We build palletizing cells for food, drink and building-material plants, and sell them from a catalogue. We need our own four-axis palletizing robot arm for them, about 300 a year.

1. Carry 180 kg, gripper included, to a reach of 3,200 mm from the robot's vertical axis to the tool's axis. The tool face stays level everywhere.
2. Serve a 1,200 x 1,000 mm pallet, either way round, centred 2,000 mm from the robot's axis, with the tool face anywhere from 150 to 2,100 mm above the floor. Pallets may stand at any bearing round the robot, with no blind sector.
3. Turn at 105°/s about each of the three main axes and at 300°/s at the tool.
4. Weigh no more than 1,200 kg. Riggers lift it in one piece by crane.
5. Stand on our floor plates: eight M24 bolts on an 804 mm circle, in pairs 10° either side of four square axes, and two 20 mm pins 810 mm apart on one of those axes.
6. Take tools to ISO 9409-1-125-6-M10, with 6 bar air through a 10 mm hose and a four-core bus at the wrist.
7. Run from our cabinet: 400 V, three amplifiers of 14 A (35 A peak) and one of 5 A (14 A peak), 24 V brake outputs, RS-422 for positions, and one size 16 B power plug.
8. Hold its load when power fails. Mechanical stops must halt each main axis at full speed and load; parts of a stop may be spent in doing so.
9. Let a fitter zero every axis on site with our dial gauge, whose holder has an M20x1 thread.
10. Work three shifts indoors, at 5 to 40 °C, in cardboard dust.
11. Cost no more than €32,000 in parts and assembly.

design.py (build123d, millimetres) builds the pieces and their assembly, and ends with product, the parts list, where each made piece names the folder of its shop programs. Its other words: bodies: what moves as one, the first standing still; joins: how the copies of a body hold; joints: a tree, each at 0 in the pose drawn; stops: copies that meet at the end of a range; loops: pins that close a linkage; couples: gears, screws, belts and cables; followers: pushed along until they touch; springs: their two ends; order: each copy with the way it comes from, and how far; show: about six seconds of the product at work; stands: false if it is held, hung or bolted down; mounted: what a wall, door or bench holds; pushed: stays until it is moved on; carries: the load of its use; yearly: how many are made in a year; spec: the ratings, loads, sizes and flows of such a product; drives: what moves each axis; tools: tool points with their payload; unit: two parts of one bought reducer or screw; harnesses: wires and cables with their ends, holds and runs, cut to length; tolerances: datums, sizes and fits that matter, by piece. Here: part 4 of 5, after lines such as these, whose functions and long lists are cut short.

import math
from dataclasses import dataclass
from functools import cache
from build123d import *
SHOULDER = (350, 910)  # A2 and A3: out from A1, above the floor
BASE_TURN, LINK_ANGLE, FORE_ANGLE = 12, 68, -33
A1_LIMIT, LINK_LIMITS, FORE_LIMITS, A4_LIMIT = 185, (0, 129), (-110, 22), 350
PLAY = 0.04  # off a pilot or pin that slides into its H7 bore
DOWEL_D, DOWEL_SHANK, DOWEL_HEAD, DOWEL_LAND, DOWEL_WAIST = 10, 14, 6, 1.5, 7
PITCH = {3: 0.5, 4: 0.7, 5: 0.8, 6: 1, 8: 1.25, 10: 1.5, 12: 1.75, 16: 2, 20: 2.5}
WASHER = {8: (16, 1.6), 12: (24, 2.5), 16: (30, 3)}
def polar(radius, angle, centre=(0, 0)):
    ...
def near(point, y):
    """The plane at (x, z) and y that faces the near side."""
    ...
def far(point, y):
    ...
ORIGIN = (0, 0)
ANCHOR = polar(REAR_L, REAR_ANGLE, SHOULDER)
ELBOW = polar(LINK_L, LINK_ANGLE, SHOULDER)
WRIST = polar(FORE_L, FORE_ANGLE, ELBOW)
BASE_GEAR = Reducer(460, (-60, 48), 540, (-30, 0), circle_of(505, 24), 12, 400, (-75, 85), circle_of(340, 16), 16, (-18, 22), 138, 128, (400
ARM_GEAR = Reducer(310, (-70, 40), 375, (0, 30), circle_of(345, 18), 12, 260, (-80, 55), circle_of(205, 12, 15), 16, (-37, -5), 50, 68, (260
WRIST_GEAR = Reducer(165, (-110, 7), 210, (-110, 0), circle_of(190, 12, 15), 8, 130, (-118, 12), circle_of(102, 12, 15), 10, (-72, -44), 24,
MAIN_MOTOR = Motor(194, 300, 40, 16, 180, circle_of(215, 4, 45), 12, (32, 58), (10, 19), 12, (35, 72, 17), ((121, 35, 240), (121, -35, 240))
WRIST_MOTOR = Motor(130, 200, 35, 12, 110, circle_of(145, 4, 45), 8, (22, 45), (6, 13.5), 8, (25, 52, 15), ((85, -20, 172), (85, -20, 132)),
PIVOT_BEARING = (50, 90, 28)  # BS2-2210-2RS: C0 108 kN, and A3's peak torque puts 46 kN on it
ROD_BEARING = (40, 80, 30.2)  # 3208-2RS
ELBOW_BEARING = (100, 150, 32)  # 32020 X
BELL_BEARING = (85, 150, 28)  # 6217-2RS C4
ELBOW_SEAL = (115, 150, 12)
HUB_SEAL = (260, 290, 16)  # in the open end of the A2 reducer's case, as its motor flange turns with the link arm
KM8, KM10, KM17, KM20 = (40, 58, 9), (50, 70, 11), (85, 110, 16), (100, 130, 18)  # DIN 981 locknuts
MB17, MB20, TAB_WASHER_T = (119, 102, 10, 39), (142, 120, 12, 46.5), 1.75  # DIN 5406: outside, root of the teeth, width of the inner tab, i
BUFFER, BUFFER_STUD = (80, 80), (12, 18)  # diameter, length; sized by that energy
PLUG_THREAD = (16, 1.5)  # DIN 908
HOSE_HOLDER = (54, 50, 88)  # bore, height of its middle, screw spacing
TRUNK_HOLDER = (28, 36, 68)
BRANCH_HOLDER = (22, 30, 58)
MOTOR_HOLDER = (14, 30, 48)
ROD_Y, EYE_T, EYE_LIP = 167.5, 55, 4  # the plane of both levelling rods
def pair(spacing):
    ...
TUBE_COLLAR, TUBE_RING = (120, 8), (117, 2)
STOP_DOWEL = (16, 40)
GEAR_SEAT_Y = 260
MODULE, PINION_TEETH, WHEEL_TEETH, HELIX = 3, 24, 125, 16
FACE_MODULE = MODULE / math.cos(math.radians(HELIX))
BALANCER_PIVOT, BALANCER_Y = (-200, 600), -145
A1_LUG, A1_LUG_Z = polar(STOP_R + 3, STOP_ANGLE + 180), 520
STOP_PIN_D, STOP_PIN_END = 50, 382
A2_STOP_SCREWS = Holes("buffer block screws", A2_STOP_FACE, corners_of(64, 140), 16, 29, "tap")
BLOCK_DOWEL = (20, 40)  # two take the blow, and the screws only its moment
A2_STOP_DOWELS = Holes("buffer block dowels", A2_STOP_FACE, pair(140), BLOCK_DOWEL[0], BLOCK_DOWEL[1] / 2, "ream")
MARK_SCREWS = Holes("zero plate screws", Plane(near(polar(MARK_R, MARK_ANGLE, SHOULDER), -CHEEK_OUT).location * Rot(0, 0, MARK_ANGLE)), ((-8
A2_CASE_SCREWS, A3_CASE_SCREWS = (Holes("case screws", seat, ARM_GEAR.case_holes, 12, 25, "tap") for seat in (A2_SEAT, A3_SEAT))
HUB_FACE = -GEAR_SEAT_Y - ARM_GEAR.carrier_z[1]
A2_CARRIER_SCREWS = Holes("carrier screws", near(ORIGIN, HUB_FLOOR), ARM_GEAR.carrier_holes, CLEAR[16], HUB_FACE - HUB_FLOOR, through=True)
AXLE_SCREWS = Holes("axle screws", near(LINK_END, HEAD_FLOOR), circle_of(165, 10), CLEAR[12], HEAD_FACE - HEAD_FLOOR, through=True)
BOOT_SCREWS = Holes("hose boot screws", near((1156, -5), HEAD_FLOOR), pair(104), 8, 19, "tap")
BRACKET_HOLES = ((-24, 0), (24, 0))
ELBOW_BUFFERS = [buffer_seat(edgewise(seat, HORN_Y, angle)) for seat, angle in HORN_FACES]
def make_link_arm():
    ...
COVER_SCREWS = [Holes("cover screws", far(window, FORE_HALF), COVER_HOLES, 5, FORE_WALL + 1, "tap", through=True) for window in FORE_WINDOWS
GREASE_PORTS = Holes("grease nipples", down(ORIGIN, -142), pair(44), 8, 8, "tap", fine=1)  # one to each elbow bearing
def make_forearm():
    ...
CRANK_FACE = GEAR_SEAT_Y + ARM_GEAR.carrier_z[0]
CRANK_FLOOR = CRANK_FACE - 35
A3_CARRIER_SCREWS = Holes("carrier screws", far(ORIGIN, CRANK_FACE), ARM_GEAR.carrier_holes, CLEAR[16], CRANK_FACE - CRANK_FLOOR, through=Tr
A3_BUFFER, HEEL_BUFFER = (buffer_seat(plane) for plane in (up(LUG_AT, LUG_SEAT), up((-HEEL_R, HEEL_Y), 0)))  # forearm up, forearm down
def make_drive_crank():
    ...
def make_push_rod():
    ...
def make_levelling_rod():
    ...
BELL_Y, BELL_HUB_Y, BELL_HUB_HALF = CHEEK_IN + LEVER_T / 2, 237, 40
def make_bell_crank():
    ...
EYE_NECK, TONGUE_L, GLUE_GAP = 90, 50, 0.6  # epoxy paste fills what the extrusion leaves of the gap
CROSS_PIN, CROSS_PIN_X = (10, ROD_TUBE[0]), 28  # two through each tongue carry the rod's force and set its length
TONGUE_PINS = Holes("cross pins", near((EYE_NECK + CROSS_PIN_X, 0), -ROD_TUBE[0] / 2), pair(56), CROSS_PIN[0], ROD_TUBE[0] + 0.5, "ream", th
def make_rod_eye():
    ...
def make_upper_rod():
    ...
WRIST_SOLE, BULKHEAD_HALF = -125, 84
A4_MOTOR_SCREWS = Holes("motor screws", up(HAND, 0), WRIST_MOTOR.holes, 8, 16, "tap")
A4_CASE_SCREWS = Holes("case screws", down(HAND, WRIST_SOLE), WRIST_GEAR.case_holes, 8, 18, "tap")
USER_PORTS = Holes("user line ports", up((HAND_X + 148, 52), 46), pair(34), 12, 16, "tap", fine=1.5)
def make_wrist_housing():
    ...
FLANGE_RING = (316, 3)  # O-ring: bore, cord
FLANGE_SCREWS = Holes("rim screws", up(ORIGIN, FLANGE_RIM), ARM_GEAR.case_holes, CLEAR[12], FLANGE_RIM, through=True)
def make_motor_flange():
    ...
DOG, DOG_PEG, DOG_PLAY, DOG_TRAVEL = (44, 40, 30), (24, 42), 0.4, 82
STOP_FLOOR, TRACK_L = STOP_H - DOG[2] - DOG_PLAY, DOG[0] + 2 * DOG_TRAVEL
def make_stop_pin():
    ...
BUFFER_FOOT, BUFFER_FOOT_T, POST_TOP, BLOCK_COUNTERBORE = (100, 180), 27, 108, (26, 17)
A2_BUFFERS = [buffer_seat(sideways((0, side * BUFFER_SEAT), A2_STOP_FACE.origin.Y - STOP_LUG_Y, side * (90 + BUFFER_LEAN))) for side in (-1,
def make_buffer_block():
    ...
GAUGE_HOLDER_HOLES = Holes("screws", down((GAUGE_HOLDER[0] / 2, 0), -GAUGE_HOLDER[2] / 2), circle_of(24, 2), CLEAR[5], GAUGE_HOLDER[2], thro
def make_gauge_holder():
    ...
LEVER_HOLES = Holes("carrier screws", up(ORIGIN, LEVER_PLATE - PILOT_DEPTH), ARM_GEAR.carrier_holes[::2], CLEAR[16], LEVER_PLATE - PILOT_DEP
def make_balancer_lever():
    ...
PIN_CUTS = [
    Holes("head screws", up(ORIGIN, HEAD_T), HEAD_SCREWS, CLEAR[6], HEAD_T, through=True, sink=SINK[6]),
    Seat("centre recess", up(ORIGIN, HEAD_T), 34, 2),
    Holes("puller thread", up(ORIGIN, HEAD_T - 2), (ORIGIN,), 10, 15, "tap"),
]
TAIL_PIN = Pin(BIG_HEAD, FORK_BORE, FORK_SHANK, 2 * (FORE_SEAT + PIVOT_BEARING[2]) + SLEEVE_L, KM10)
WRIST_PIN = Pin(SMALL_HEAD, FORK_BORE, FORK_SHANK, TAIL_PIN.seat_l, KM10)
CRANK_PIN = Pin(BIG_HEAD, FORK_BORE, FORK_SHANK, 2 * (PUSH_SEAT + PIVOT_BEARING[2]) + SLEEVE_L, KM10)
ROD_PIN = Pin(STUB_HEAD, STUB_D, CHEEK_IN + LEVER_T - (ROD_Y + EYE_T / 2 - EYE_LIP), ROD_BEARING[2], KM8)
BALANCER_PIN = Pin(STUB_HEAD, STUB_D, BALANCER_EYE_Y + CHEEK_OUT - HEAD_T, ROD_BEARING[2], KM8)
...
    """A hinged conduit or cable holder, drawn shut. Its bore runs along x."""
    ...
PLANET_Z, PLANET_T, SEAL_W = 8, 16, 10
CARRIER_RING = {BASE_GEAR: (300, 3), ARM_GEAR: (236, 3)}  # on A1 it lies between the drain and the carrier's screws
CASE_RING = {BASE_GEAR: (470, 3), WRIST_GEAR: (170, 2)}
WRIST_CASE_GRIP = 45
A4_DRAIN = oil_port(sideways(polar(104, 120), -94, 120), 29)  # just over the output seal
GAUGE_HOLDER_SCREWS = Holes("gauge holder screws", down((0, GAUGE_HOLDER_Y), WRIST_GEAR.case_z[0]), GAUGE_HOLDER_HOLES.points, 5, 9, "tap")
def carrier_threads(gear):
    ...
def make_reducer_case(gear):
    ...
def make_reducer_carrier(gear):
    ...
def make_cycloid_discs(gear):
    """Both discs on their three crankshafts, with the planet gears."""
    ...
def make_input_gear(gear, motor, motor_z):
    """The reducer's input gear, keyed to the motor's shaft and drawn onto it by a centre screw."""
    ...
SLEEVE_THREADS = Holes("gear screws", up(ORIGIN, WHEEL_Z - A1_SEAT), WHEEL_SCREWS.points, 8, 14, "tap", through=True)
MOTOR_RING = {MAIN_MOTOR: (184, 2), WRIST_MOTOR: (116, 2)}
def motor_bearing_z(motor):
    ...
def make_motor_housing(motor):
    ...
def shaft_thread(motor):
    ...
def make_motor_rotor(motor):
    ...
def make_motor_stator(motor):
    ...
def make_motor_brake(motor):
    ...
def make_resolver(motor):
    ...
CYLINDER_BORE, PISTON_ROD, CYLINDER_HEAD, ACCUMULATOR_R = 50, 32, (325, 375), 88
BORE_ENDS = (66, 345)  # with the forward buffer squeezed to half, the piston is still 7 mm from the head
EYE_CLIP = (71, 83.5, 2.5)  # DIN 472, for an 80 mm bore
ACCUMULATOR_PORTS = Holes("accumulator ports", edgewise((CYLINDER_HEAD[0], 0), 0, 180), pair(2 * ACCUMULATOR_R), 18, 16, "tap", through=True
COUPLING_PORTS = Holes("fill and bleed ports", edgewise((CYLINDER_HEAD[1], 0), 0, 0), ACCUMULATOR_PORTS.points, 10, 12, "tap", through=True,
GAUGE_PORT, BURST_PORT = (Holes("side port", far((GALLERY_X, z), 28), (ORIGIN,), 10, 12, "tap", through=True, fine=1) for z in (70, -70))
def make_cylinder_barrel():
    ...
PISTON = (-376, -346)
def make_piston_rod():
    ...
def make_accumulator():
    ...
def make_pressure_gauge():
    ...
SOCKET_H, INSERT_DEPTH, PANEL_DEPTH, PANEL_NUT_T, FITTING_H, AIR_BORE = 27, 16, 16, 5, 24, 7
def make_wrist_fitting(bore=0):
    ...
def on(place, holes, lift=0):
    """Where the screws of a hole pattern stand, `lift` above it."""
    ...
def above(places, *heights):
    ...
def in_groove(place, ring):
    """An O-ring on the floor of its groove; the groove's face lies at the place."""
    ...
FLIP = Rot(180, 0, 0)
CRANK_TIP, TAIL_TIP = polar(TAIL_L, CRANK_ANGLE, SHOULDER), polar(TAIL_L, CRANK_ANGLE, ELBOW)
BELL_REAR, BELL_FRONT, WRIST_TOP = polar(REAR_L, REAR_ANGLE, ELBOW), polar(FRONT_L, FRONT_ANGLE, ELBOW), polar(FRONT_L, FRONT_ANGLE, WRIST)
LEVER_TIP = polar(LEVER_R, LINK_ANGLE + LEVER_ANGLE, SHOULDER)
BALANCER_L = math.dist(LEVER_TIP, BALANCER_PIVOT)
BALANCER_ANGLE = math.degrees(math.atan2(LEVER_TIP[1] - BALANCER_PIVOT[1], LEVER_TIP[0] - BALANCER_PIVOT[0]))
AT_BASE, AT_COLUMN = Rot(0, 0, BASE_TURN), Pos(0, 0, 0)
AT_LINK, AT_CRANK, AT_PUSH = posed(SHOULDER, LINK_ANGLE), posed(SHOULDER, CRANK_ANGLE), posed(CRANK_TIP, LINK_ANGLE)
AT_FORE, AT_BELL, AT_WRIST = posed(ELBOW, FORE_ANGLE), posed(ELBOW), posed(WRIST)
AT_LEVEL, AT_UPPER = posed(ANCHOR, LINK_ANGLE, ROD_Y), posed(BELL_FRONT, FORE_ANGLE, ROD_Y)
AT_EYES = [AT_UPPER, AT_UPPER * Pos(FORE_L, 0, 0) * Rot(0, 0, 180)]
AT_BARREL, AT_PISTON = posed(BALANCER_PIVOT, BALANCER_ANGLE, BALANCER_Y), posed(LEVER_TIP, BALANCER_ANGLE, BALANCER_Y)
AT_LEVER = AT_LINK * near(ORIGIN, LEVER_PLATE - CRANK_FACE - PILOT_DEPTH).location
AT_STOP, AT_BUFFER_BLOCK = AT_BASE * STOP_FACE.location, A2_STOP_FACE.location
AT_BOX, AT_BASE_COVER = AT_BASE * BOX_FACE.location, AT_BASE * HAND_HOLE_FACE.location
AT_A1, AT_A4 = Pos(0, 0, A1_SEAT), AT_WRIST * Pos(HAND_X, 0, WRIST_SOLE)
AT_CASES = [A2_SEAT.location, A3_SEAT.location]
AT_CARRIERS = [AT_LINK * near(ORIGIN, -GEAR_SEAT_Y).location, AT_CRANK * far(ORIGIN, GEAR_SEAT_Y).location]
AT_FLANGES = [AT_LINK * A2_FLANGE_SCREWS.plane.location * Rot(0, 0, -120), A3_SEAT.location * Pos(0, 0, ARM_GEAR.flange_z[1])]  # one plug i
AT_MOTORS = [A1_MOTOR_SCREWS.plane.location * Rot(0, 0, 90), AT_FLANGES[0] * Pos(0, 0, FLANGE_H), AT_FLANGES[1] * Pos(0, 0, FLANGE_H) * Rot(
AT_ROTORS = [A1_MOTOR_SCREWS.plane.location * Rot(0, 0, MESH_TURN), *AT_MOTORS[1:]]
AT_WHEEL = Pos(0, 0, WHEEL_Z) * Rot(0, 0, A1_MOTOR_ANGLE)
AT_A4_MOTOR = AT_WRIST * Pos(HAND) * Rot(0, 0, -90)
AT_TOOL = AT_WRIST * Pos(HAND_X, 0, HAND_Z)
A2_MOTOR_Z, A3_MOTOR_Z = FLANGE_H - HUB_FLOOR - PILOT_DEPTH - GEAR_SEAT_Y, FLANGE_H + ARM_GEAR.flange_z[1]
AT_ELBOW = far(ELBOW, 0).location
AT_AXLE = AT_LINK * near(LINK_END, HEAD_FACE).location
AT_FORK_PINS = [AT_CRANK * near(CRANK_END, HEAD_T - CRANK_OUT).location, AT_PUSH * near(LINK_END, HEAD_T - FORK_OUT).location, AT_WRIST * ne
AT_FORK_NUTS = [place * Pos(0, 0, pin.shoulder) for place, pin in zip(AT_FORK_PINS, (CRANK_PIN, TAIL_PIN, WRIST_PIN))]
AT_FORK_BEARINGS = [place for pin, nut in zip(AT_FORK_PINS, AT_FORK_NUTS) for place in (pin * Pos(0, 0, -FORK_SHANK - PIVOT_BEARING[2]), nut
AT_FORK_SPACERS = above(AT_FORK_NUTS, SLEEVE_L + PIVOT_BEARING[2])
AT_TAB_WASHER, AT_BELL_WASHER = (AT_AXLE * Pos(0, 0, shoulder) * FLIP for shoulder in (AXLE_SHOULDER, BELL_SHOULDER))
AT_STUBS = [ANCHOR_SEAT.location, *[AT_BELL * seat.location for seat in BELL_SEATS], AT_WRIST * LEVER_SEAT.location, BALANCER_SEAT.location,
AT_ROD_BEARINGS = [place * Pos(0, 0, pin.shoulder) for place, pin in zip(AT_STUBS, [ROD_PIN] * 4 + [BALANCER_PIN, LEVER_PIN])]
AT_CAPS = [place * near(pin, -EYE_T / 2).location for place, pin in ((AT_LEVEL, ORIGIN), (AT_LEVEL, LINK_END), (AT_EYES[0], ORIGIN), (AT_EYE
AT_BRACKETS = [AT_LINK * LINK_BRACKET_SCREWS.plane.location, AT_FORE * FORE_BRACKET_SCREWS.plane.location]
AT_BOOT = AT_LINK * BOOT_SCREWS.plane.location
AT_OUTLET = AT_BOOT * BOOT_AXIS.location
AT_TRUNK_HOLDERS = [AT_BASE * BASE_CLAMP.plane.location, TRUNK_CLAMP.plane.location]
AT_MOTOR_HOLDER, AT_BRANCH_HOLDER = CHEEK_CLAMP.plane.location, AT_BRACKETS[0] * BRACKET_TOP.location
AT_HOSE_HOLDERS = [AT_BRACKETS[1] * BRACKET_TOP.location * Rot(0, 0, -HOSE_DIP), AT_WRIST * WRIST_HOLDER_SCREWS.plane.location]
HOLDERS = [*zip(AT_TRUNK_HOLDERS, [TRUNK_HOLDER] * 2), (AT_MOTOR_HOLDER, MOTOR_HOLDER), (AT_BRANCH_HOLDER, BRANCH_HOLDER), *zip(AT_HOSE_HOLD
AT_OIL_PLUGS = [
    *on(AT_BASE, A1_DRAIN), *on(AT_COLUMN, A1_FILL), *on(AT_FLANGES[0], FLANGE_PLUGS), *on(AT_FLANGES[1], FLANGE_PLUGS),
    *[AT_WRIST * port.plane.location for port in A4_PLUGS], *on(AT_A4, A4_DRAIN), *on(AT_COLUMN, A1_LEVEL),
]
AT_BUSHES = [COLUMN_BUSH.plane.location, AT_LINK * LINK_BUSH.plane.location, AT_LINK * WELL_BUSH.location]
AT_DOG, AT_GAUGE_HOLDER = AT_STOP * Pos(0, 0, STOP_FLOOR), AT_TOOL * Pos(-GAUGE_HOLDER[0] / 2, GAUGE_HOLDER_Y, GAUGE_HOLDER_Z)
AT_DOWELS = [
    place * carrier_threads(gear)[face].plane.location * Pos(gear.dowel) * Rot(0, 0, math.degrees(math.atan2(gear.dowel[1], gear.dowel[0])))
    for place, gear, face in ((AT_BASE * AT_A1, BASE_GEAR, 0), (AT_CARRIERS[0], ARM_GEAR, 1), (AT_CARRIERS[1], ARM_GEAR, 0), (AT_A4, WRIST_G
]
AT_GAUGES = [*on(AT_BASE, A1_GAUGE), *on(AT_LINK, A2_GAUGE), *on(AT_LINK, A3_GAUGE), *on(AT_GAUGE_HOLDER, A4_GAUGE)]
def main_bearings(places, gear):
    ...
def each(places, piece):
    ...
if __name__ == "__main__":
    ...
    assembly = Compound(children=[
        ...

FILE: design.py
        Pos(*A1_LUG, STOP_PIN_END) * make_stop_pin(),  # Stop pin-1
        MARK_SCREWS.plane.location * make_zero_plate(),  # Zero plate-1
        *each(on(AT_COLUMN, MARK_SCREWS, COVER_T), make_button_screw()),  # Zero plate screw
        AT_BUFFER_BLOCK * make_buffer_block(),  # Buffer block-1
        *each(on(AT_COLUMN, A2_STOP_SCREWS, BUFFER_FOOT_T - BLOCK_COUNTERBORE[1]), make_cap_screw(16, 35)),  # Buffer block screw
        *each(on(AT_COLUMN, A2_STOP_DOWELS, -A2_STOP_DOWELS.depth), make_locating_pin(*BLOCK_DOWEL)),  # Block dowel
        *each([AT_BUFFER_BLOCK * seat.plane.location for seat in A2_BUFFERS], make_buffer()),  # Shoulder buffer

        *each(AT_CASES, make_reducer_case(ARM_GEAR)),  # Arm case
        AT_CARRIERS[0] * make_reducer_carrier(ARM_GEAR),  # A2 carrier-1
        AT_CARRIERS[1] * make_reducer_carrier(ARM_GEAR),  # A3 carrier-1
        *each(AT_CARRIERS, make_cycloid_discs(ARM_GEAR)),  # Arm discs
        *each(main_bearings(AT_CASES, ARM_GEAR), make_inner_ring(*ARM_GEAR.bearing)),  # Arm bearing inner
        *each(main_bearings(AT_CASES, ARM_GEAR), make_outer_ring(*ARM_GEAR.bearing)),  # Arm bearing outer
        *each(above(AT_CASES, ARM_GEAR.case_z[0]), make_shaft_seal(*ARM_GEAR.bearing[:2], SEAL_W)),  # Arm seal
        AT_CASES[0] * Pos(0, 0, ARM_GEAR.case_z[1]) * FLIP * make_shaft_seal(*HUB_SEAL),  # Hub seal-1
        AT_MOTORS[1] * Pos(0, 0, -A2_MOTOR_Z) * make_input_gear(ARM_GEAR, MAIN_MOTOR, A2_MOTOR_Z),  # A2 input gear-1
        AT_MOTORS[2] * Pos(0, 0, -A3_MOTOR_Z) * make_input_gear(ARM_GEAR, MAIN_MOTOR, A3_MOTOR_Z),  # A3 input gear-1
        in_groove(near(SHOULDER, HUB_FACE).location, CARRIER_RING[ARM_GEAR]) * make_o_ring(*CARRIER_RING[ARM_GEAR]),  # A2 carrier O-ring-1
        *each(on(AT_COLUMN, A2_CASE_SCREWS, ARM_GEAR.flange_z[1]), make_cap_screw(12, 50)),  # A2 case screw
        *each(on(AT_LINK, A2_CARRIER_SCREWS), make_washer_screw(16, 60)),  # A2 carrier screw
        *each([place * FLIP for place in on(AT_CRANK, A3_CARRIER_SCREWS, CRANK_FLOOR - CRANK_FACE)], make_washer_screw(16, 60)),  # A3 carrier screw
        *each(AT_FLANGES, make_motor_flange()),  # Motor flange
        *each([in_groove(place * FLIP, FLANGE_RING) for place in AT_FLANGES], make_o_ring(*FLANGE_RING)),  # Flange O-ring
        *each(on(AT_FLANGES[0], FLANGE_SCREWS), make_washer_screw(12, 45)),  # A2 flange screw
        *each(on(AT_FLANGES[1], FLANGE_SCREWS), make_washer_screw(12, 75)),  # A3 case screw

        *each(AT_MOTORS, make_motor_housing(MAIN_MOTOR)),  # Motor housing
        *each(AT_MOTORS, make_motor_stator(MAIN_MOTOR)),  # Motor stator
        *each(AT_ROTORS, make_motor_rotor(MAIN_MOTOR)),  # Motor rotor
        *each(AT_MOTORS, make_motor_brake(MAIN_MOTOR)),  # Motor brake
        *each(AT_MOTORS, make_resolver(MAIN_MOTOR)),  # Motor resolver
        *each(above(AT_MOTORS, *motor_bearing_z(MAIN_MOTOR)), make_inner_ring(*MAIN_MOTOR.bearing)),  # Motor bearing inner
        *each(above(AT_MOTORS, *motor_bearing_z(MAIN_MOTOR)), make_outer_ring(*MAIN_MOTOR.bearing)),  # Motor bearing outer
        *each([in_groove(place * FLIP, MOTOR_RING[MAIN_MOTOR]) for place in AT_MOTORS], make_o_ring(*MOTOR_RING[MAIN_MOTOR])),  # Motor O-ring
        *each([place * Pos(*hole, MAIN_MOTOR.flange) for place in AT_MOTORS for hole in MAIN_MOTOR.holes], make_cap_screw(12, 35)),  # Motor screw
        *each([place * FLIP for place in above(AT_ROTORS, -MAIN_MOTOR.shaft[1] - SCREW_GRIP)], make_cap_screw(12, 45)),  # Shaft screw

        AT_LEVER * make_balancer_lever(),  # Balancer lever-1
        *each([place * FLIP for place in on(AT_LEVER, LEVER_HOLES, -LEVER_HOLES.depth)], make_cap_screw(16, 40)),  # Lever screw
        AT_BARREL * make_cylinder_barrel(),  # Cylinder barrel-1
        AT_PISTON * make_piston_rod(),  # Piston rod-1
        *each(on(AT_BARREL, ACCUMULATOR_PORTS), make_accumulator()),  # Accumulator
        *each(on(AT_BARREL, GAUGE_PORT), make_pressure_gauge()),  # Pressure gauge
        *each(on(AT_BARREL, COUPLING_PORTS), make_nipple(10, 8, 17, 19, 37)),  # Test coupling
        *each(on(AT_BARREL, BURST_PORT), make_nipple(10, 8, 17, 14, 18)),  # Bursting plug

        AT_LINK * make_link_arm(),  # Link arm-1
        AT_AXLE * make_elbow_axle(),  # Elbow axle-1
        *each([AT_LINK * seat.plane.location for seat in ELBOW_BUFFERS], make_buffer()),  # Elbow buffer
        *each(on(AT_LINK, AXLE_SCREWS), make_washer_screw(12, 65)),  # Axle screw
        *each(above([AT_ELBOW * FLIP, AT_ELBOW], ELBOW_SEAT), make_inner_ring(*ELBOW_BEARING)),  # Elbow bearing inner
        *each(above([AT_ELBOW * FLIP, AT_ELBOW], ELBOW_SEAT), make_outer_ring(*ELBOW_BEARING)),  # Elbow bearing outer
        *each(above([AT_ELBOW, AT_ELBOW * FLIP], -ELBOW_OUTER - ELBOW_SEAL[2]), make_shaft_seal(*ELBOW_SEAL)),  # Elbow seal
        AT_ELBOW * Pos(0, 0, ELBOW_OUTER) * make_axle_spacer(),  # Axle spacer-1
        AT_ELBOW * Pos(0, 0, -ELBOW_SEAT) * make_cone_spacer(),  # Cone spacer-1
        *each(above([AT_ELBOW], BELL_HUB_Y - BELL_HUB_HALF, BELL_HUB_Y + BELL_HUB_HALF - BELL_BEARING[2]), make_inner_ring(*BELL_BEARING)),  # Bell bearing inner
        *each(above([AT_ELBOW], BELL_HUB_Y - BELL_HUB_HALF, BELL_HUB_Y + BELL_HUB_HALF - BELL_BEARING[2]), make_outer_ring(*BELL_BEARING)),  # Bell bearing outer
        AT_ELBOW * Pos(0, 0, BELL_HUB_Y - BELL_HUB_HALF + BELL_BEARING[2]) * make_bell_crank_spacer(),  # Bell crank spacer-1
        AT_TAB_WASHER * make_tab_washer(MB20, KM20),  # Tab washer-1
        AT_TAB_WASHER * Pos(0, 0, TAB_WASHER_T) * make_locknut(*KM20),  # Axle nut-1
        AT_BELL_WASHER * make_tab_washer(MB17, KM17),  # Bell tab washer-1
        AT_BELL_WASHER * Pos(0, 0, TAB_WASHER_T) * make_locknut(*KM17),  # Bell nut-1

        AT_CRANK * make_drive_crank(),  # Drive crank-1
        *each(on(AT_CRANK, A3_BUFFER), make_buffer()),  # Crank buffer
        *each(on(AT_CRANK, HEEL_BUFFER), make_buffer()),  # Heel buffer
        AT_PUSH * make_push_rod(),  # Push rod-1
        AT_FORE * make_forearm(),  # Forearm-1
        *each(on(AT_FORE, GREASE_PORTS), make_nipple(8, 5.5, 9, 6.5, 10)),  # Grease nipple
        *each([AT_FORE * screws.plane.location for screws in COVER_SCREWS], make_forearm_cover()),  # Forearm cover
        *each([place for screws in COVER_SCREWS for place in on(AT_FORE, screws, COVER_T)], make_cap_screw(5, 10)),  # Cover screw
        AT_LEVEL * make_levelling_rod(),  # Levelling rod-1
        AT_BELL * make_bell_crank(),  # Bell crank-1
        AT_UPPER * Pos(EYE_NECK, 0, 0) * make_upper_rod(),  # Upper rod-1
        *each(AT_EYES, make_rod_eye()),  # Rod eye
        *each([pin for place in AT_EYES for pin in on(place, TONGUE_PINS, -CROSS_PIN[1])], make_dowel(*CROSS_PIN)),  # Cross pin

        AT_FORK_PINS[0] * make_crank_pin(),  # Crank pin-1
        AT_FORK_PINS[1] * make_tail_pin(),  # Tail pin-1
        AT_FORK_PINS[2] * make_wrist_pin(),  # Wrist pin-1
        *each(AT_FORK_BEARINGS, make_inner_ring(*PIVOT_BEARING)),  # Pivot bearing inner
        *each(AT_FORK_BEARINGS, make_outer_ring(*PIVOT_BEARING)),  # Pivot bearing outer
        AT_FORK_SPACERS[0] * make_push_rod_spacer(),  # Push rod spacer-1
        *each(AT_FORK_SPACERS[1:], make_forearm_spacer()),  # Forearm spacer
        *each(AT_FORK_NUTS, make_pin_sleeve()),  # Pin sleeve
        *each([place * FLIP for place in AT_FORK_NUTS], make_locknut(*KM10)),  # Fork nut
        *each(AT_STUBS[:4], make_rod_pin()),  # Rod pin
        AT_STUBS[4] * make_balancer_pin(),  # Balancer pin-1
        AT_STUBS[5] * make_lever_pin(),  # Lever pin-1
        *each([screw for place in AT_FORK_PINS + AT_STUBS for screw in on(place, PIN_CUTS[0])], make_sunk_screw(6, 20)),  # Pin screw
        *each(AT_ROD_BEARINGS, make_inner_ring(*ROD_BEARING)),  # Rod bearing inner
        *each(AT_ROD_BEARINGS, make_outer_ring(*ROD_BEARING)),  # Rod bearing outer
        *each([place * FLIP for place in AT_ROD_BEARINGS], make_locknut(*KM8)),  # Rod nut
        *each([place * far(ORIGIN, ROD_BEARING[2] / 2).location for place in (AT_BARREL, AT_PISTON)], make_circlip(*EYE_CLIP, 18)),  # Eye circlip
        *each(AT_CAPS[:2], make_bearing_cap()),  # Black cap
        *each(AT_CAPS[2:], make_bearing_cap()),  # Bright cap
        *each([screw for place in AT_CAPS for screw in on(place, CAP_CUTS[0])], make_sunk_screw(6, 20)),  # Cap screw

        AT_WRIST * make_wrist_housing(),  # Wrist housing-1
        AT_A4 * make_reducer_case(WRIST_GEAR),  # A4 case-1
        AT_A4 * make_reducer_carrier(WRIST_GEAR),  # A4 carrier-1
        AT_A4 * make_cycloid_discs(WRIST_GEAR),  # A4 discs-1
        *each(main_bearings([AT_A4], WRIST_GEAR), make_inner_ring(*WRIST_GEAR.bearing)),  # A4 bearing inner
        *each(main_bearings([AT_A4], WRIST_GEAR), make_outer_ring(*WRIST_GEAR.bearing)),  # A4 bearing outer
        *each(above([AT_A4], WRIST_GEAR.case_z[0]), make_shaft_seal(*WRIST_GEAR.bearing[:2], SEAL_W)),  # A4 seal
        AT_A4_MOTOR * Pos(0, 0, WRIST_SOLE) * make_input_gear(WRIST_GEAR, WRIST_MOTOR, -WRIST_SOLE),  # A4 input gear-1
        in_groove(AT_A4, CASE_RING[WRIST_GEAR]) * make_o_ring(*CASE_RING[WRIST_GEAR]),  # A4 case O-ring-1
        *each(on(AT_WRIST, A4_CASE_SCREWS, WRIST_CASE_GRIP), make_cap_screw(8, 60)),  # A4 case screw
        AT_TOOL * make_tool_flange(),  # Tool flange-1
        *each(on(AT_TOOL, TOOL_SCREWS, -TOOL_SCREWS.counterbore[1]), make_cap_screw(10, 30)),  # Tool flange screw
        AT_A4_MOTOR * make_motor_housing(WRIST_MOTOR),  # Wrist motor housing-1
        AT_A4_MOTOR * make_motor_stator(WRIST_MOTOR),  # Wrist motor stator-1
        AT_A4_MOTOR * make_motor_rotor(WRIST_MOTOR),  # Wrist motor rotor-1
        AT_A4_MOTOR * make_motor_brake(WRIST_MOTOR),  # Wrist motor brake-1
        AT_A4_MOTOR * make_resolver(WRIST_MOTOR),  # Wrist motor resolver-1
        *each(above([AT_A4_MOTOR], *motor_bearing_z(WRIST_MOTOR)), make_inner_ring(*WRIST_MOTOR.bearing)),  # Wrist motor bearing inner
        *each(above([AT_A4_MOTOR], *motor_bearing_z(WRIST_MOTOR)), make_outer_ring(*WRIST_MOTOR.bearing)),  # Wrist motor bearing outer
        in_groove(AT_A4_MOTOR * FLIP, MOTOR_RING[WRIST_MOTOR]) * make_o_ring(*MOTOR_RING[WRIST_MOTOR]),  # Wrist motor O-ring-1
        *each(on(AT_WRIST, A4_MOTOR_SCREWS, WRIST_MOTOR.flange), make_cap_screw(8, 25)),  # Wrist motor screw
        AT_A4_MOTOR * Pos(0, 0, -WRIST_MOTOR.shaft[1] - SCREW_GRIP) * FLIP * make_cap_screw(8, 35),  # Wrist shaft screw-1
        on(AT_WRIST, USER_PORTS)[0] * make_wrist_fitting(AIR_BORE),  # Wrist air fitting-1
        on(AT_WRIST, USER_PORTS)[1] * make_wrist_fitting(),  # Wrist bus socket-1

        *each(AT_DOWELS, make_diamond_pin()),  # Dowel
        *each(AT_OIL_PLUGS, make_oil_plug()),  # Oil plug
        *each(AT_GAUGES, make_gauge_cartridge()),  # Gauge cartridge
        *each(AT_GAUGES, make_gauge_pin()),  # Gauge pin
        *each(above(AT_GAUGES, NOSE_END), make_gauge_cap()),  # Gauge cap
        *each(above(AT_GAUGES, SPRING_Z), make_gauge_spring()),  # Gauge spring
        *each(above(AT_GAUGES, GAUGE_END - E_CLIP[2]), make_circlip(*E_CLIP, 2.7)),  # Gauge clip
        AT_GAUGE_HOLDER * make_gauge_holder(),  # Gauge holder-1
        *each(on(AT_GAUGE_HOLDER, GAUGE_HOLDER_HOLES, -GAUGE_HOLDER_HOLES.counterbore[1]), make_cap_screw(5, 25)),  # Gauge holder screw
        AT_BUSHES[0] * make_cable_bush(19),  # Column bush-1
        *each(AT_BUSHES[1:], make_cable_bush(MOTOR_HOLDER[0])),  # Link bush
        *each(AT_BRACKETS, make_cable_bracket()),  # Cable bracket
        *each([place * Pos(*hole, BRACKET_T) for place in AT_BRACKETS for hole in BRACKET_HOLES], make_cap_screw(8, 20)),  # Bracket screw
        AT_BOOT * make_hose_outlet(),  # Hose outlet-1
        AT_OUTLET * Pos(0, 0, BAND_Z) * make_outlet_band(),  # Outlet band-1
        *each(on(AT_LINK, BOOT_SCREWS), make_outlet_sleeve()),  # Outlet sleeve
        *each(on(AT_LINK, BOOT_SCREWS, BOOT_SLEEVE[2]), make_washer_screw(8, 30)),  # Outlet screw
        *each(AT_TRUNK_HOLDERS, make_holder(*TRUNK_HOLDER)),  # Trunk holder
        AT_MOTOR_HOLDER * make_holder(*MOTOR_HOLDER),  # Motor cable holder-1
        AT_BRANCH_HOLDER * make_holder(*BRANCH_HOLDER),  # Branch holder-1
        *each(AT_HOSE_HOLDERS, make_holder(*HOSE_HOLDER)),  # Hose holder
        *each([place * Pos(*hole, HOLDER_FOOT) for place, size in HOLDERS for hole in pair(size[2])], make_cap_screw(6, 20)),  # Holder screw
        *each([place * Pos(*hole, -BRACKET_T) * FLIP for place, size in HOLDERS[3:5] for hole in pair(size[2])], make_nylon_nut()),  # Holder nut
    ])


# ================================================================ product
ORANGE, GRAPHITE, BLACK = "#f07818 paint", "#4a4e54 paint", "#26282b paint"
UP, DOWN, NEAR, FAR = [0, 0, 1], [0, 0, -1], [0, -1, 0], [0, 1, 0]
A1_RATIO, ARM_RATIO, A4_RATIO, EFFICIENCY = 37, 201, 71, 0.85
MAIN_TORQUE, WRIST_TORQUE = (28, 70), (7, 19)  # N m at the motor: lasting, peak


def point(place, x=0, y=0, z=0):
    return [round(v, 3) for v in (place * Pos(x, y, z)).position]


def way(place, x=0, y=0, z=1):
    return [round(v, 6) for v in (place * Pos(x, y, z)).position - place.position]

def slant(angle, length=1):
    """A direction in the arm's plane."""
    x, z = polar(length, angle)
    return [x, 0, z]


def copies(name, first, last=None):
    return [f"{name}-{k}" for k in range(first, (last or first) + 1)]


def nth(name, k, count):
    """The k-th set of `count` copies."""
    return copies(name, count * (k - 1) + 1, count * k)


def tapped(*patterns):
    return [{"male": False, "d": holes.d, "pitch": holes.pitch, "from": point(hole), "to": point(hole, z=-holes.depth)} for holes in patterns for hole in holes.places()]


def stud(d, pitch, length):
    return [{"male": True, "d": d, "pitch": pitch, "from": [0, 0, 0], "to": [0, 0, -length]}]


def nut_thread(d, pitch, length):
    return [{"male": False, "d": d, "pitch": pitch, "from": [0, 0, 0], "to": [0, 0, length]}]


def made(name, material, finish, **more):
    return {name: {"folder": name.lower().replace(" ", "_"), "material": material, "finish": finish, **more}}


def bought(what, material, finish, grams=None, **more):
    return {"bought": what, "material": material, "finish": finish, **({"grams": grams} if grams else {}), **more}


def bearing_pieces(name, what, grams):
    return {f"{name} bearing {ring}": bought(what, "bearing steel 100Cr6", "steel", grams / 2) for ring in ("inner", "outer")}


def reducer_pieces(name, what, gear, finish, case, carrier, discs, bearing, axes=(), **on_case):
    return {
        f"{name} case": bought(what, "steel", finish, case, **on_case),
        **{f"{axis} carrier": bought(what, "steel", "steel", carrier, threads=tapped(*carrier_threads(gear))) for axis in axes or [name]},
        f"{name} discs": bought(what, "bearing steel 100Cr6", "blackened steel", discs),
        f"{name} seal": bought(what, "rubber FKM", "black rubber"),
        **bearing_pieces(name, what, bearing),
    }


def motor_pieces(name, what, motor, housing, stator, rotor, brake, resolver, bearing):
    return {
        f"{name} housing": bought(what, "aluminium", BLACK, housing),
        f"{name} stator": bought(what, "copper", "copper", stator),
        f"{name} rotor": bought(what, "steel", "steel", rotor, threads=tapped(shaft_thread(motor))),
        f"{name} brake": bought(what, "steel", "blackened steel", brake),
        f"{name} resolver": bought(what, "steel", "brass", resolver),
        **bearing_pieces(name, what, bearing),
    }


def locknut(name, size, pitch):
    return bought(f"slotted nut DIN 981 {name}, M{size[0]}x{pitch}", "steel", "blackened steel", threads=nut_thread(size[0], pitch, size[2]))


A1_UNIT = f"hollow cycloidal reducer, RV-500C class, {A1_RATIO}:1, 4900 N m"
ARM_UNIT = f"cycloidal reducer, RV-500N class, {ARM_RATIO}:1, 4900 N m"
A4_UNIT = f"cycloidal reducer, RV-100N class, {A4_RATIO}:1, 1000 N m"
CYLINDER = "hydraulic counterbalance cylinder 50/32, stroke 249, 250 bar"
CONNECTOR = "modular heavy-duty connector size 16 B, 12 crimp poles 690 V 40 A and 8 of 16 A, frame with earth terminal, latched hood"
# Screws of the reducers, the axle and the stops are class 12.9. Screws and slotted nuts go in with thread locker, which no join names
SCREWS = {
    "Stop block screw": "M20x110", "Base cover screw": "M6x12", "Box screw": "M6x100", "Socket screw": "M4x8", "Earth screw": "M6x25", "A1 carrier screw": "M16x50",
    "A1 case screw": "M12x50", "Centre gear screw": "M8x40", "Box earth screw": "M6x12", "Buffer block screw": "M16x35", "A2 case screw": "M12x50", "Base earth screw": "M6x12",
    "Bracket screw": "M8x20", "Holder screw": "M6x20", "Motor screw": "M12x35", "Shaft screw": "M12x45", "Gauge holder screw": "M5x25",
    "Cover screw": "M5x10", "A4 case screw": "M8x60", "Tool flange screw": "M10x30", "Wrist motor screw": "M8x25", "Wrist shaft screw": "M8x35", "Lever screw": "M16x40", "Earth bar screw": "M6x16",
}
# On aluminium and rubber, a washer spreads the preload.
WASHER_SCREWS = {"A2 carrier screw": (16, 60), "A3 carrier screw": (16, 60), "A2 flange screw": (12, 45), "A3 case screw": (12, 75), "Axle screw": (12, 65), "Outlet screw": (8, 30)}
O_RINGS = {
    "A1 carrier": CARRIER_RING[BASE_GEAR], "A1 case": CASE_RING[BASE_GEAR], "A2 carrier": CARRIER_RING[ARM_GEAR], "Flange": FLANGE_RING, "Tube": TUBE_RING,
    "Motor": MOTOR_RING[MAIN_MOTOR], "A4 case": CASE_RING[WRIST_GEAR], "Wrist motor": MOTOR_RING[WRIST_MOTOR],
}
PINS = {"Crank pin": CRANK_PIN, "Tail pin": TAIL_PIN, "Wrist pin": WRIST_PIN, "Rod pin": ROD_PIN, "Balancer pin": BALANCER_PIN, "Lever pin": LEVER_PIN}

pieces = {
    **made("Base", "ductile iron", "#3a3d42 paint"),
    **made("Column", "ductile iron", ORANGE),
    **made("Stop block", "ductile iron", "#3a3d42 paint"),
    **made("Link arm", "aluminium A356", ORANGE),
    **made("Drive crank", "aluminium A356", ORANGE),
    **made("Push rod", "aluminium A356", ORANGE),
    **made("Levelling rod", "aluminium A356", ORANGE),
    **made("Bell crank", "aluminium A356", ORANGE),
    **made("Wrist housing", "aluminium A356", ORANGE),
    **made("Forearm", "aluminium A356", GRAPHITE),
    **made("Upper rod", "aluminium 6061-T6", "#666b73 paint"),
    **made("Rod eye", "aluminium A356", "#666b73 paint"),
    **made("Motor flange", "aluminium A356", BLACK),
    **made("Connector box", "aluminium A356", BLACK),
    **made("Elbow axle", "alloy steel 42CrMo4", "blackened steel", threads=[AXLE_THREAD, BELL_THREAD]),
    **{name: made(name, "alloy steel 42CrMo4", ORANGE, threads=[pin.thread])[name] for name, pin in PINS.items()},
    **{name: made(name, "steel C45", "blackened steel")[name] for name in ("Pin sleeve", "Forearm spacer", "Push rod spacer", "Axle spacer", "Bell crank spacer", "Cone spacer")},
    **made("Stop dog", "alloy steel 42CrMo4", "blackened steel"),
    **made("Stop pin", "structural steel S355", "blackened steel"),
    **made("Guide tube", "structural steel S355", "blackened steel"),
    **made("Tool flange", "alloy steel 42CrMo4", "chrome"),
    **made("Centre gear", "alloy steel 42CrMo4", "steel"),
    **made("Pinion", "alloy steel 42CrMo4", "steel"),
    **made("Gauge cartridge", "stainless steel 303", "stainless steel", threads=[GAUGE_STUD, GAUGE_MOUNT]),
    **made("Gauge pin", "stainless steel 303", "stainless steel"),
    **made("Gauge spring", "stainless steel 304", "stainless steel"),
    **made("Gauge holder", "steel C45", "blackened steel"),
    **made("Zero plate", "steel DC01", "blackened steel"),
    **made("Base floor", "galvanised steel DX51D", "zinc steel"),
    "Black cap": {"folder": "bearing_cap", "material": "aluminium 6061-T6", "finish": "black anodised aluminium"},
    "Bright cap": {"folder": "bearing_cap", "material": "aluminium 6061-T6", "finish": "aluminium"},
    **made("Balancer lever", "structural steel S355", BLACK),
    **made("Buffer block", "ductile iron", ORANGE),
    **made("Stop rail", "structural steel S355", "blackened steel"),
    **made("Connector plate", "steel DC01", BLACK),
    **made("Base cover", "steel DC01", "#3a3d42 paint"),
    **made("Cable bracket", "mild steel S235", BLACK),
    **made("Forearm cover", "aluminium 5052-H32", GRAPHITE),
    **made("Box gasket", "rubber NBR", "black rubber"),
    **made("Hose outlet", "rubber EPDM", "black rubber"),
    **made("Resolver board", "FR4", "green plastic"),
    **reducer_pieces("A1", A1_UNIT, BASE_GEAR, "blackened steel", 32000, 62000, 28000, 4000),
    **reducer_pieces("Arm", ARM_UNIT, ARM_GEAR, "blackened steel", 16000, 25000, 12000, 1600, ("A2", "A3")),
    **reducer_pieces("A4", A4_UNIT, WRIST_GEAR, ORANGE, 9000, 6000, 2400, 450, threads=tapped(A4_DRAIN, GAUGE_HOLDER_SCREWS)),
    "A1 input sleeve": bought(A1_UNIT, "steel", "steel", 4500, threads=tapped(SLEEVE_THREADS)),
    "A2 input gear": bought(ARM_UNIT, "steel", "steel", 1500),
    "A3 input gear": bought(ARM_UNIT, "steel", "steel", 800),
    "A4 input gear": bought(A4_UNIT, "steel", "steel", 600),
    **motor_pieces("Motor", "AC servo motor 400 V 6 kW, 28 N m and 14 A to 2000 rpm, 3600 rpm at most, with 24 V brake and resolver", MAIN_MOTOR, 6000, 12000, 7500, 3500, 400, 290),
    **motor_pieces("Wrist motor", "AC servo motor 400 V 2 kW, 7 N m and 5 A to 2800 rpm, 4000 rpm at most, with 24 V brake and resolver", WRIST_MOTOR, 1900, 3600, 2200, 1100, 200, 130),
    **bearing_pieces("Pivot", "sealed spherical roller bearing BS2-2210-2RS C3, 50x90x28", 700),
    **bearing_pieces("Pinion", "sealed ball bearing 6210-2RS", 460),
    **bearing_pieces("Gear", "sealed ball bearing 61828-2RS", 850),
    **bearing_pieces("Rod", "double-row angular-contact ball bearing 3208-2RS", 590),
    **bearing_pieces("Elbow", "tapered roller bearing 32020 X", 1900),
    **bearing_pieces("Bell", "sealed ball bearing 6217-2RS C4", 1800),
    "Elbow seal": bought("radial shaft seal 115x150x12", "rubber NBR", "black rubber"),
    "Tube seal": bought("radial shaft seal 110x130x12", "rubber NBR", "black rubber"),
    "Hub seal": bought("radial shaft seal 260x290x16", "rubber FKM", "black rubber"),
    "Axle nut": locknut("KM20", KM20, AXLE_PITCH),
    "Bell nut": locknut("KM17", KM17, AXLE_PITCH),
    "Fork nut": locknut("KM10", KM10, TAIL_PIN.pitch),
    "Rod nut": locknut("KM8", KM8, ROD_PIN.pitch),
    "Cylinder barrel": bought(CYLINDER, "steel", BLACK, 8000, threads=tapped(ACCUMULATOR_PORTS, COUPLING_PORTS, GAUGE_PORT, BURST_PORT)),
    "Piston rod": bought(CYLINDER, "steel", "chrome", 3200),
    "Accumulator": bought("hydraulic diaphragm accumulator 0.5 l, 210 bar, charged with nitrogen to 90 bar", "steel", BLACK, 1700, threads=stud(18, 1.5, 8)),
    "Pressure gauge": bought("pressure gauge 50 mm, 250 bar", "stainless steel", "stainless steel", 120, threads=stud(10, 1, 9)),
    "Test coupling": bought("self-sealing fill and bleed coupling M16x2 with cap, stud M10x1, 400 bar", "steel", "zinc steel", 70, threads=stud(10, 1, 8)),
    "Bursting plug": bought("bursting plug M10x1, 210 bar", "steel", "zinc steel", 30, threads=stud(10, 1, 8)),
    "Eye circlip": bought("circlip for bores DIN 472 80x2.5", "spring steel", "blackened steel", flexible=True),
    "Tab washer": bought("tab washer DIN 5406 MB20", "steel", "steel"),
    "Bell tab washer": bought("tab washer DIN 5406 MB17", "steel", "steel"),
    "Grease nipple": bought("grease nipple DIN 71412 A M8x1", "steel", "zinc steel", threads=stud(8, 1, 5.5)),
    "Column bush": bought("split cable grommet 50/19", "rubber EPDM", "black rubber"),
    "Link bush": bought("split cable grommet 50/14", "rubber EPDM", "black rubber"),
    "Oil plug": bought("magnetic oil plug DIN 908 M16x1.5 with captive seal", "steel", "blackened steel", threads=stud(*PLUG_THREAD, 12)),
    **{
        f"{name} buffer": bought("polyurethane buffer 80x80 with M12 stud, 1.8 kJ", "TPU", finish, 560, threads=stud(BUFFER_STUD[0], PITCH[BUFFER_STUD[0]], BUFFER_STUD[1]))
        for name, finish in (("Shoulder", "#e6dfc8 plastic"), ("Crank", "black rubber"), ("Heel", "black rubber"), ("Elbow", "black rubber"))
    },
    "Motor socket": bought(CONNECTOR, "aluminium", BLACK, 350),
    "Motor plug": bought(CONNECTOR, "aluminium", BLACK, 400),
    "Earth bar": bought("earth terminal bar, 7 ways to 16 mm2", "brass", "brass", 75),
    "Data socket": bought("M23 panel socket, 12 poles", "brass", "nickel", 60, threads=stud(20, 1.5, PANEL_DEPTH)),
    "Bus socket": bought("M12 panel socket, 4 poles", "brass", "nickel", 25, threads=stud(16, 1.5, PANEL_DEPTH)),
    "Air union": bought("push-in bulkhead union for 10 mm hose", "brass", "nickel", 40, threads=stud(16, 1.5, PANEL_DEPTH)),
    "Data socket nut": bought("panel nut M20x1.5", "brass", "nickel", threads=nut_thread(20, 1.5, PANEL_NUT_T)),
    "Panel nut": bought("panel nut M16x1.5", "brass", "nickel", threads=nut_thread(16, 1.5, PANEL_NUT_T)),
    "Wrist air fitting": bought("push-in fitting M12x1.5 for 10 mm hose", "brass", "black plastic", 25, threads=stud(12, USER_PORTS.pitch, 10)),
    "Wrist bus socket": bought("M12 parking socket for the tool's bus cable", "brass", "black plastic", 25, threads=stud(12, USER_PORTS.pitch, 10)),
    "Trunk holder": bought("hinged cable clamp 28 with rubber insert", "PA6", "black plastic"),
    "Motor cable holder": bought("hinged cable clamp 14 with rubber insert", "PA6", "black plastic"),
    "Branch holder": bought("hinged cable clamp 22 with rubber insert", "PA6", "black plastic"),
    "Hose holder": bought("hinged conduit clamp NW40", "aluminium", "aluminium"),
    "Dowel": bought(f"hardened diamond locating pin, shank {DOWEL_D} p6 x {DOWEL_SHANK}, head {DOWEL_D - PLAY} x {DOWEL_HEAD}", "steel", "steel"),
    "Block dowel": bought(f"hardened round locating pin, shank {BLOCK_DOWEL[0]} p6, head {BLOCK_DOWEL[0] - PLAY}, {BLOCK_DOWEL[1]} long", "steel", "steel"),
    **{name: {"bought": f"ISO2338 {d}x{length}"} for name, (d, length) in (("Stop dowel", STOP_DOWEL), ("Cross pin", CROSS_PIN))},
    "Gauge clip": {"bought": f"DIN6799 {E_CLIP[0]}"},
    "Gauge cap": bought("threaded protective cap M20x1", "HDPE", "black plastic", threads=nut_thread(*GAUGE_NOSE)),
    "Floor screw": {"bought": "ISO7380 M6x10"},
    "Zero plate screw": {"bought": "ISO7380 M6x10"},
    "Standoff": {"bought": "STANDOFF M3x8"},
    "Board screw": {"bought": "ISO7045 M3x6"},
    "Pin screw": {"bought": "ISO10642 M6x20", "finish": ORANGE},
    "Stop rail screw": {"bought": "ISO10642 M8x30", "finish": "blackened steel"},
    "Holder nut": {"bought": "ISO7040 M6"},
    "Earth nut": {"bought": "ISO7040 M6"},  # takes the cell's bonding lead
    "Outlet sleeve": bought("spacer sleeve 11x8.4x13", "steel", "zinc steel"),
    "Outlet band": bought("worm-drive hose clamp DIN 3017, 50 to 70, 12 wide", "stainless steel", "blackened steel", 30),
    "Cap screw": {"bought": "ISO10642 M6x20"},
    **{name: {"bought": f"ISO4762 {size}", "finish": "zinc steel" if name == "Bracket screw" else "blackened steel"} for name, size in SCREWS.items()},
    **{name: bought(f"socket head screw M{d}x{length} with captive washer", "steel", "blackened steel", threads=stud(d, PITCH[d], length - WASHER[d][1])) for name, (d, length) in WASHER_SCREWS.items()},
    **{f"{name} O-ring": {"bought": f"ORING {bore}x{cord}"} for name, (bore, cord) in O_RINGS.items()},
}


def case_of(name, k=1):
    return [f"{name} case-{k}", f"{name} seal-{k}", *nth(f"{name} bearing outer", k, 2)]


def carrier_of(name, k=1):
    axis = f"A{k + 1}" if name == "Arm" else name
    return [f"{axis} carrier-1", f"{name} discs-{k}", *nth(f"{name} bearing inner", k, 2)]


def stator_of(name, k=1):
    return [f"{name} {part}-{k}" for part in ("housing", "stator", "brake", "resolver")] + nth(f"{name} bearing outer", k, 2)


def rotor_of(name, k=1):
    return [f"{name} rotor-{k}", *nth(f"{name} bearing inner", k, 2)]


def mounted_motor(name, k=1):
    return [*stator_of(name, k), f"{name} O-ring-{k}", *nth(f"{name} screw", k, 4)]


FORK_PINS = ["Crank pin-1", "Tail pin-1", "Wrist pin-1"]
STUB_PINS = [*copies("Rod pin", 1, 4), "Balancer pin-1", "Lever pin-1"]
HOLDER_NAMES = [*copies("Trunk holder", 1, 2), "Motor cable holder-1", "Branch holder-1", *copies("Hose holder", 1, 2)]


def fork_pin(k):
    spacer = ("Push rod spacer-1", "Forearm spacer-1", "Forearm spacer-2")[k - 1]
    return [FORK_PINS[k - 1], spacer, f"Pin sleeve-{k}", f"Fork nut-{k}", *nth("Pivot bearing inner", k, 2), *nth("Pin screw", k, 4)]


def stub_pin(k):
    return [STUB_PINS[k - 1], f"Rod bearing inner-{k}", f"Rod nut-{k}", *nth("Pin screw", k + 3, 4)]


def holder_nuts(k):
    """Two holders stand on brackets."""
    return nth("Holder nut", k - 3, 2) if k in (4, 5) else []


def holder(k):
    return [HOLDER_NAMES[k - 1], *nth("Holder screw", k, 2), *holder_nuts(k)]


def gauge(k):
    return [f"Gauge cartridge-{k}", f"Gauge spring-{k}", f"Gauge cap-{k}"]


# Each cartridge's link, the piece with its notch, and the move that brings that notch under it: A1 in mid-range, link arm upright, forearm level.
ARM_ZERO = {"A2": LINK_ANGLE - 90, "A3": FORE_ANGLE}
MASTERING = [("base", "Column-1", {"A1": BASE_TURN}), ("link arm", "Column-1", ARM_ZERO), ("link arm", "Forearm-1", ARM_ZERO), ("wrist", "Tool flange-1", {"A4": 0})]

bodies = {
    "base": ["Base-1"],
    "stop dog": ["Stop dog-1"],
    **{f"A{k} gauge pin": [f"Gauge pin-{k}", f"Gauge clip-{k}"] for k in range(1, 5)},
    "column": [
        "Column-1", "Tube seal-1", "Stop pin-1", "Oil plug-2", "Oil plug-10", *case_of("A1"), "A1 case O-ring-1", *copies("A1 case screw", 1, 24), *mounted_motor("Motor", 1), "Pinion bearing outer-1",
        *case_of("Arm", 1), *copies("A2 case screw", 1, 18), "Buffer block-1", *copies("Buffer block screw", 1, 4), *copies("Block dowel", 1, 2), *copies("Shoulder buffer", 1, 2),
        *case_of("Arm", 2), *copies("A3 case screw", 1, 18), "Motor flange-2", "Flange O-ring-2", *copies("Oil plug", 5, 6), *mounted_motor("Motor", 3),
        *stub_pin(1), *stub_pin(5), *holder(2), *holder(3), "Hub seal-1", "Gear bearing outer-2", "Column bush-1", "Zero plate-1", *copies("Zero plate screw", 1, 2),
    ],
    "centre gear": ["Centre gear-1", "A1 input sleeve-1", *copies("Centre gear screw", 1, 8), *copies("Gear bearing inner", 1, 2)],
    "A1 rotor": [*rotor_of("Motor", 1), "Pinion-1", "Shaft screw-1", "Pinion bearing inner-1"],
    "link arm": [
        "Link arm-1", "Dowel-2", *carrier_of("Arm", 1), "A2 carrier O-ring-1", *copies("A2 carrier screw", 1, 12), "Motor flange-1", "Flange O-ring-1", *copies("A2 flange screw", 1, 18),
        *copies("Oil plug", 3, 4), *mounted_motor("Motor", 2), "Balancer lever-1", *copies("Lever screw", 1, 6), "Dowel-5", *stub_pin(6),
        "Cone spacer-1", "Tab washer-1", "Bell tab washer-1", "Bell nut-1", *copies("Elbow buffer", 1, 2), *copies("Link bush", 1, 2),
        "Elbow axle-1", *copies("Axle screw", 1, 10), *copies("Elbow bearing inner", 1, 2), *copies("Bell bearing inner", 1, 2), "Axle spacer-1", "Bell crank spacer-1", "Axle nut-1",
        *gauge(2), *gauge(3), "Cable bracket-1", *copies("Bracket screw", 1, 2), *holder(4), "Hose outlet-1", "Outlet band-1", *copies("Outlet sleeve", 1, 2), *copies("Outlet screw", 1, 2),
    ],
    "A2 rotor": [*rotor_of("Motor", 2), "A2 input gear-1", "Shaft screw-2"],
    "drive crank": ["Drive crank-1", "Dowel-3", *carrier_of("Arm", 2), *copies("A3 carrier screw", 1, 12), "Crank buffer-1", "Heel buffer-1", *fork_pin(1)],
    "A3 rotor": [*rotor_of("Motor", 3), "A3 input gear-1", "Shaft screw-3"],
    "push rod": ["Push rod-1", *copies("Pivot bearing outer", 1, 2), *fork_pin(2)],
    "forearm": [
        "Forearm-1", *copies("Pivot bearing outer", 3, 6), *copies("Elbow bearing outer", 1, 2), *copies("Elbow seal", 1, 2), *copies("Forearm cover", 1, 3), *copies("Cover screw", 1, 6),
        "Cable bracket-2", *copies("Bracket screw", 3, 4), *holder(5), *copies("Grease nipple", 1, 2),
    ],
    "levelling rod": ["Levelling rod-1", *copies("Rod bearing outer", 1, 2), *copies("Black cap", 1, 2), *copies("Cap screw", 1, 8)],
    "bell crank": ["Bell crank-1", *copies("Bell bearing outer", 1, 2), *stub_pin(2), *stub_pin(3)],
    "upper rod": ["Upper rod-1", *copies("Rod eye", 1, 2), *copies("Cross pin", 1, 4), *copies("Rod bearing outer", 3, 4), *copies("Bright cap", 1, 2), *copies("Cap screw", 9, 16)],
    "wrist": [
        "Wrist housing-1", *fork_pin(3), *stub_pin(4), *case_of("A4"), "A4 case O-ring-1", *copies("A4 case screw", 1, 12), *mounted_motor("Wrist motor"),
        *copies("Oil plug", 7, 9), *gauge(4), "Gauge holder-1", *copies("Gauge holder screw", 1, 2), *holder(6), "Wrist air fitting-1", "Wrist bus socket-1",
    ],
    "tool flange": ["Tool flange-1", "Dowel-4", *carrier_of("A4"), *copies("Tool flange screw", 1, 12)],
    "A4 rotor": [*rotor_of("Wrist motor"), "A4 input gear-1", "Wrist shaft screw-1"],
    "cylinder": ["Cylinder barrel-1", *copies("Accumulator", 1, 2), "Pressure gauge-1", *copies("Test coupling", 1, 2), "Bursting plug-1", "Rod bearing outer-5", "Eye circlip-1"],
    "piston": ["Piston rod-1", "Rod bearing outer-6", "Eye circlip-2"],
}

PRESSED = {
    **{f"A{axis} carrier-1": [f"Dowel-{k}" for k in dowels] for axis, dowels in ((1, [1]), (2, [2, 5]), (3, [3]), (4, [4]))},
    "Base-1": ["Stop dowel-1"],
    **{f"Rod eye-{k}": nth("Cross pin", k, 2) for k in (1, 2)},
    "A1 input sleeve-1": copies("Gear bearing inner", 1, 2),
    "Link arm-1": copies("Link bush", 1, 2),
    "Arm case-1": ["Hub seal-1"],
    "Column-1": ["Tube seal-1", "Stop pin-1", "Column bush-1", *copies("Block dowel", 1, 2)],
    "Pinion-1": ["Pinion bearing inner-1"],
    "Connector plate-1": copies("Standoff", 1, 4),  # self-clinching; their serrated heads aren't drawn
    "Push rod-1": copies("Pivot bearing outer", 1, 2),
    "Forearm-1": [*copies("Pivot bearing outer", 3, 6), *copies("Elbow bearing outer", 1, 2), *copies("Elbow seal", 1, 2)],
    "Bell crank-1": copies("Bell bearing outer", 1, 2),
}
joins = [
    *[[copy, seat, "press"] for seat, pressed in PRESSED.items() for copy in pressed],
    *[[eye_copy, "Upper rod-1", "glue"] for eye_copy in copies("Rod eye", 1, 2)],
    ["Outlet band-1", "Hose outlet-1", "clamp"],
]


def pivot(name, fixed, moving, pin, y=0, **more):
    """A hinge across the robot; it turns positive as the arm sinks."""
    return {"name": name, "type": "hinge", "on": fixed, "moves": moving, "at": [pin[0], y, pin[1]], "axis": FAR, **more}


def spindle(name, fixed, moving, place, **more):
    return {"name": name, "type": "hinge", "on": fixed, "moves": moving, "at": point(place), "axis": way(place), **more}


joints = [
    spindle("A1", "base", "column", AT_A1, range=[BASE_TURN - A1_LIMIT, BASE_TURN + A1_LIMIT]),
    pivot("A2", "column", "link arm", SHOULDER, -GEAR_SEAT_Y, range=[LINK_ANGLE - LINK_LIMITS[1], LINK_ANGLE - LINK_LIMITS[0]], after={"A3": FORE_ANGLE + 20}),
    pivot("A3", "column", "drive crank", SHOULDER, GEAR_SEAT_Y, range=[FORE_ANGLE - FORE_LIMITS[1], FORE_ANGLE - FORE_LIMITS[0]], after={"A2": LINK_ANGLE - 37}),
    pivot("elbow", "link arm", "forearm", ELBOW),
    pivot("crank pin", "drive crank", "push rod", CRANK_TIP),
    pivot("anchor pin", "column", "levelling rod", ANCHOR, ROD_Y),
    pivot("bell crank", "link arm", "bell crank", ELBOW, BELL_HUB_Y),
    pivot("front pin", "bell crank", "upper rod", BELL_FRONT, ROD_Y),
    pivot("pitch", "forearm", "wrist", WRIST),
    spindle("A4", "wrist", "tool flange", AT_A4 * Pos(0, 0, WRIST_GEAR.disc_z[0]), range=[-A4_LIMIT, A4_LIMIT]),
    spindle("centre gear", "column", "centre gear", AT_WHEEL),
    spindle("A1 rotor", "column", "A1 rotor", AT_MOTORS[0]),
    spindle("A2 rotor", "link arm", "A2 rotor", AT_MOTORS[1]),
    spindle("A3 rotor", "column", "A3 rotor", AT_MOTORS[2]),
    spindle("A4 rotor", "wrist", "A4 rotor", AT_A4_MOTOR),
    pivot("cylinder pivot", "column", "cylinder", BALANCER_PIVOT, BALANCER_Y),
    {"name": "stroke", "type": "slide", "on": "cylinder", "moves": "piston", "at": point(AT_BARREL, CYLINDER_HEAD[0]), "axis": slant(BALANCER_ANGLE), "range": [end - face - BALANCER_L for end, face in zip(BORE_ENDS, PISTON)]},
    {"name": "trailing stop", "type": "slide", "on": "base", "moves": "stop dog", "at": point(AT_STOP, z=STOP_FLOOR), "axis": way(AT_STOP, 1, 0, 0), "range": [-DOG_TRAVEL, DOG_TRAVEL]},
    *[
        {"name": f"A{k} gauge", "type": "slide", "on": link, "moves": f"A{k} gauge pin", "at": point(place), "axis": way(place, z=-1), "range": [0, GAUGE_STROKE], "after": pose}
        for k, (place, (link, _, pose)) in enumerate(zip(AT_GAUGES, MASTERING), 1)
    ],
]
loops = [
    {"between": between, "at": [pin[0], y, pin[1]], "axis": FAR}
    for between, pin, y in ((["push rod", "forearm"], TAIL_TIP, 0), (["levelling rod", "bell crank"], BELL_REAR, ROD_Y), (["upper rod", "wrist"], WRIST_TOP, ROD_Y), (["piston", "link arm"], LEVER_TIP, BALANCER_Y))
]


# ---------------------------------------------------------------- order of assembly
def put(names, direction=None, travel=None, **more):
    step = {"put": [names] if isinstance(names, str) else names, **more}
    return {**step, "from": direction, "travel": travel} if direction else step


def group(name, *steps):
    return {"group": name, "steps": list(steps)}


def back(direction):
    return [-v for v in direction]


def bearing(name, k):
    return [f"{name} bearing inner-{k}", f"{name} bearing outer-{k}"]


def fit_motor(name, k, out, gear, screw, *bench, **way_in):
    return [
        group(f"{name} {k}", put(stator_of(name, k) + rotor_of(name, k)), put(f"{name} O-ring-{k}", back(out), 70), *bench, put(gear, back(out), 70), put(screw, back(out), 200)),
        put(f"@{name} {k}", **way_in) if way_in else put(f"@{name} {k}", out, 240),
        put(nth(f"{name} screw", k, 4), out, 60),
    ]


def fit_fork_pin(k):
    return [put(FORK_PINS[k - 1], NEAR, 260), put(nth("Pin screw", k, 4), NEAR, 30), put(f"Pin sleeve-{k}", FAR, 55), put(f"Fork nut-{k}", FAR, 20)]


def fit_stub_pin(k):
    out = way(AT_STUBS[k - 1])
    return [put(STUB_PINS[k - 1], out, 190), put(nth("Pin screw", k + 3, 4), out, 70)]


def close_eye(k, cap):
    out = way(AT_CAPS[k - 1])
    return [put(f"Rod nut-{k}", out, 30), put(cap, out, 30), put(nth("Cap screw", k, 4), out, 30)]


def fit_bearing_pair(name, k, spacer):
    return [put(bearing(name, 2 * k - 1), NEAR, 40), put(spacer, FAR, 150), put(bearing(name, 2 * k), FAR, 40)]


def fit_holder(k):
    out = way(HOLDERS[k - 1][0])
    return [put(HOLDER_NAMES[k - 1], out, 20), put(nth("Holder screw", k, 2), out, 30), *[put(nut, back(out), 15) for nut in holder_nuts(k)]]


def fit_bracket(k):
    out = way(AT_BRACKETS[k - 1])
    return [put(f"Cable bracket-{k}", out, 20), put(nth("Bracket screw", k, 2), out, 30)]


def fit_gauge(k):
    out = way(AT_GAUGES[k - 1])
    bench = [put(f"Gauge cartridge-{k}"), put(f"Gauge spring-{k}", out, 25), put(f"Gauge pin-{k}", out, 45), put(f"Gauge clip-{k}", way(AT_GAUGES[k - 1], -1, 0, 0), 15)]
    return [group(f"gauge {k}", *bench), put(f"@gauge {k}", out, 60), put(f"Gauge cap-{k}", out, 20)]


def fit_flange(k, out, screws):
    bench = [put(f"Motor flange-{k}"), put(f"Flange O-ring-{k}", back(out), 20), put(nth("Oil plug", k + 1, 2), out, 30)]
    return [group(f"motor flange {k}", *bench), put(f"@motor flange {k}", out, 130), put(copies(screws, 1, 18), out, 140)]


REAR = way(AT_BOX)
# The A1 motor's brake is shut, so the whole motor turns with its pinion's helix as that sinks into mesh.
INTO_MESH = {"path": [[0, 0, PINION_T], [0, 0, 210]], "lead": math.pi * FACE_MODULE * PINION_TEETH / math.tan(math.radians(HELIX)), "at": point(AT_MOTORS[0])}
# Each carrier gets its pins on the bench, where it lies on the anvil by its other face, so that no force passes the main bearings.
order = [
    put("Base-1"),
    put("Oil plug-1", way(AT_OIL_PLUGS[0]), 30),
    *fit_holder(1),
    put("Stop dowel-1", UP, 30), put("Stop block-1", UP, 30), put(copies("Stop block screw", 1, 2), UP, 170),
    put("Stop dog-1", UP, 60), put(copies("Stop rail", 1, 2), UP, 50), put(copies("Stop rail screw", 1, 8), UP, 40),
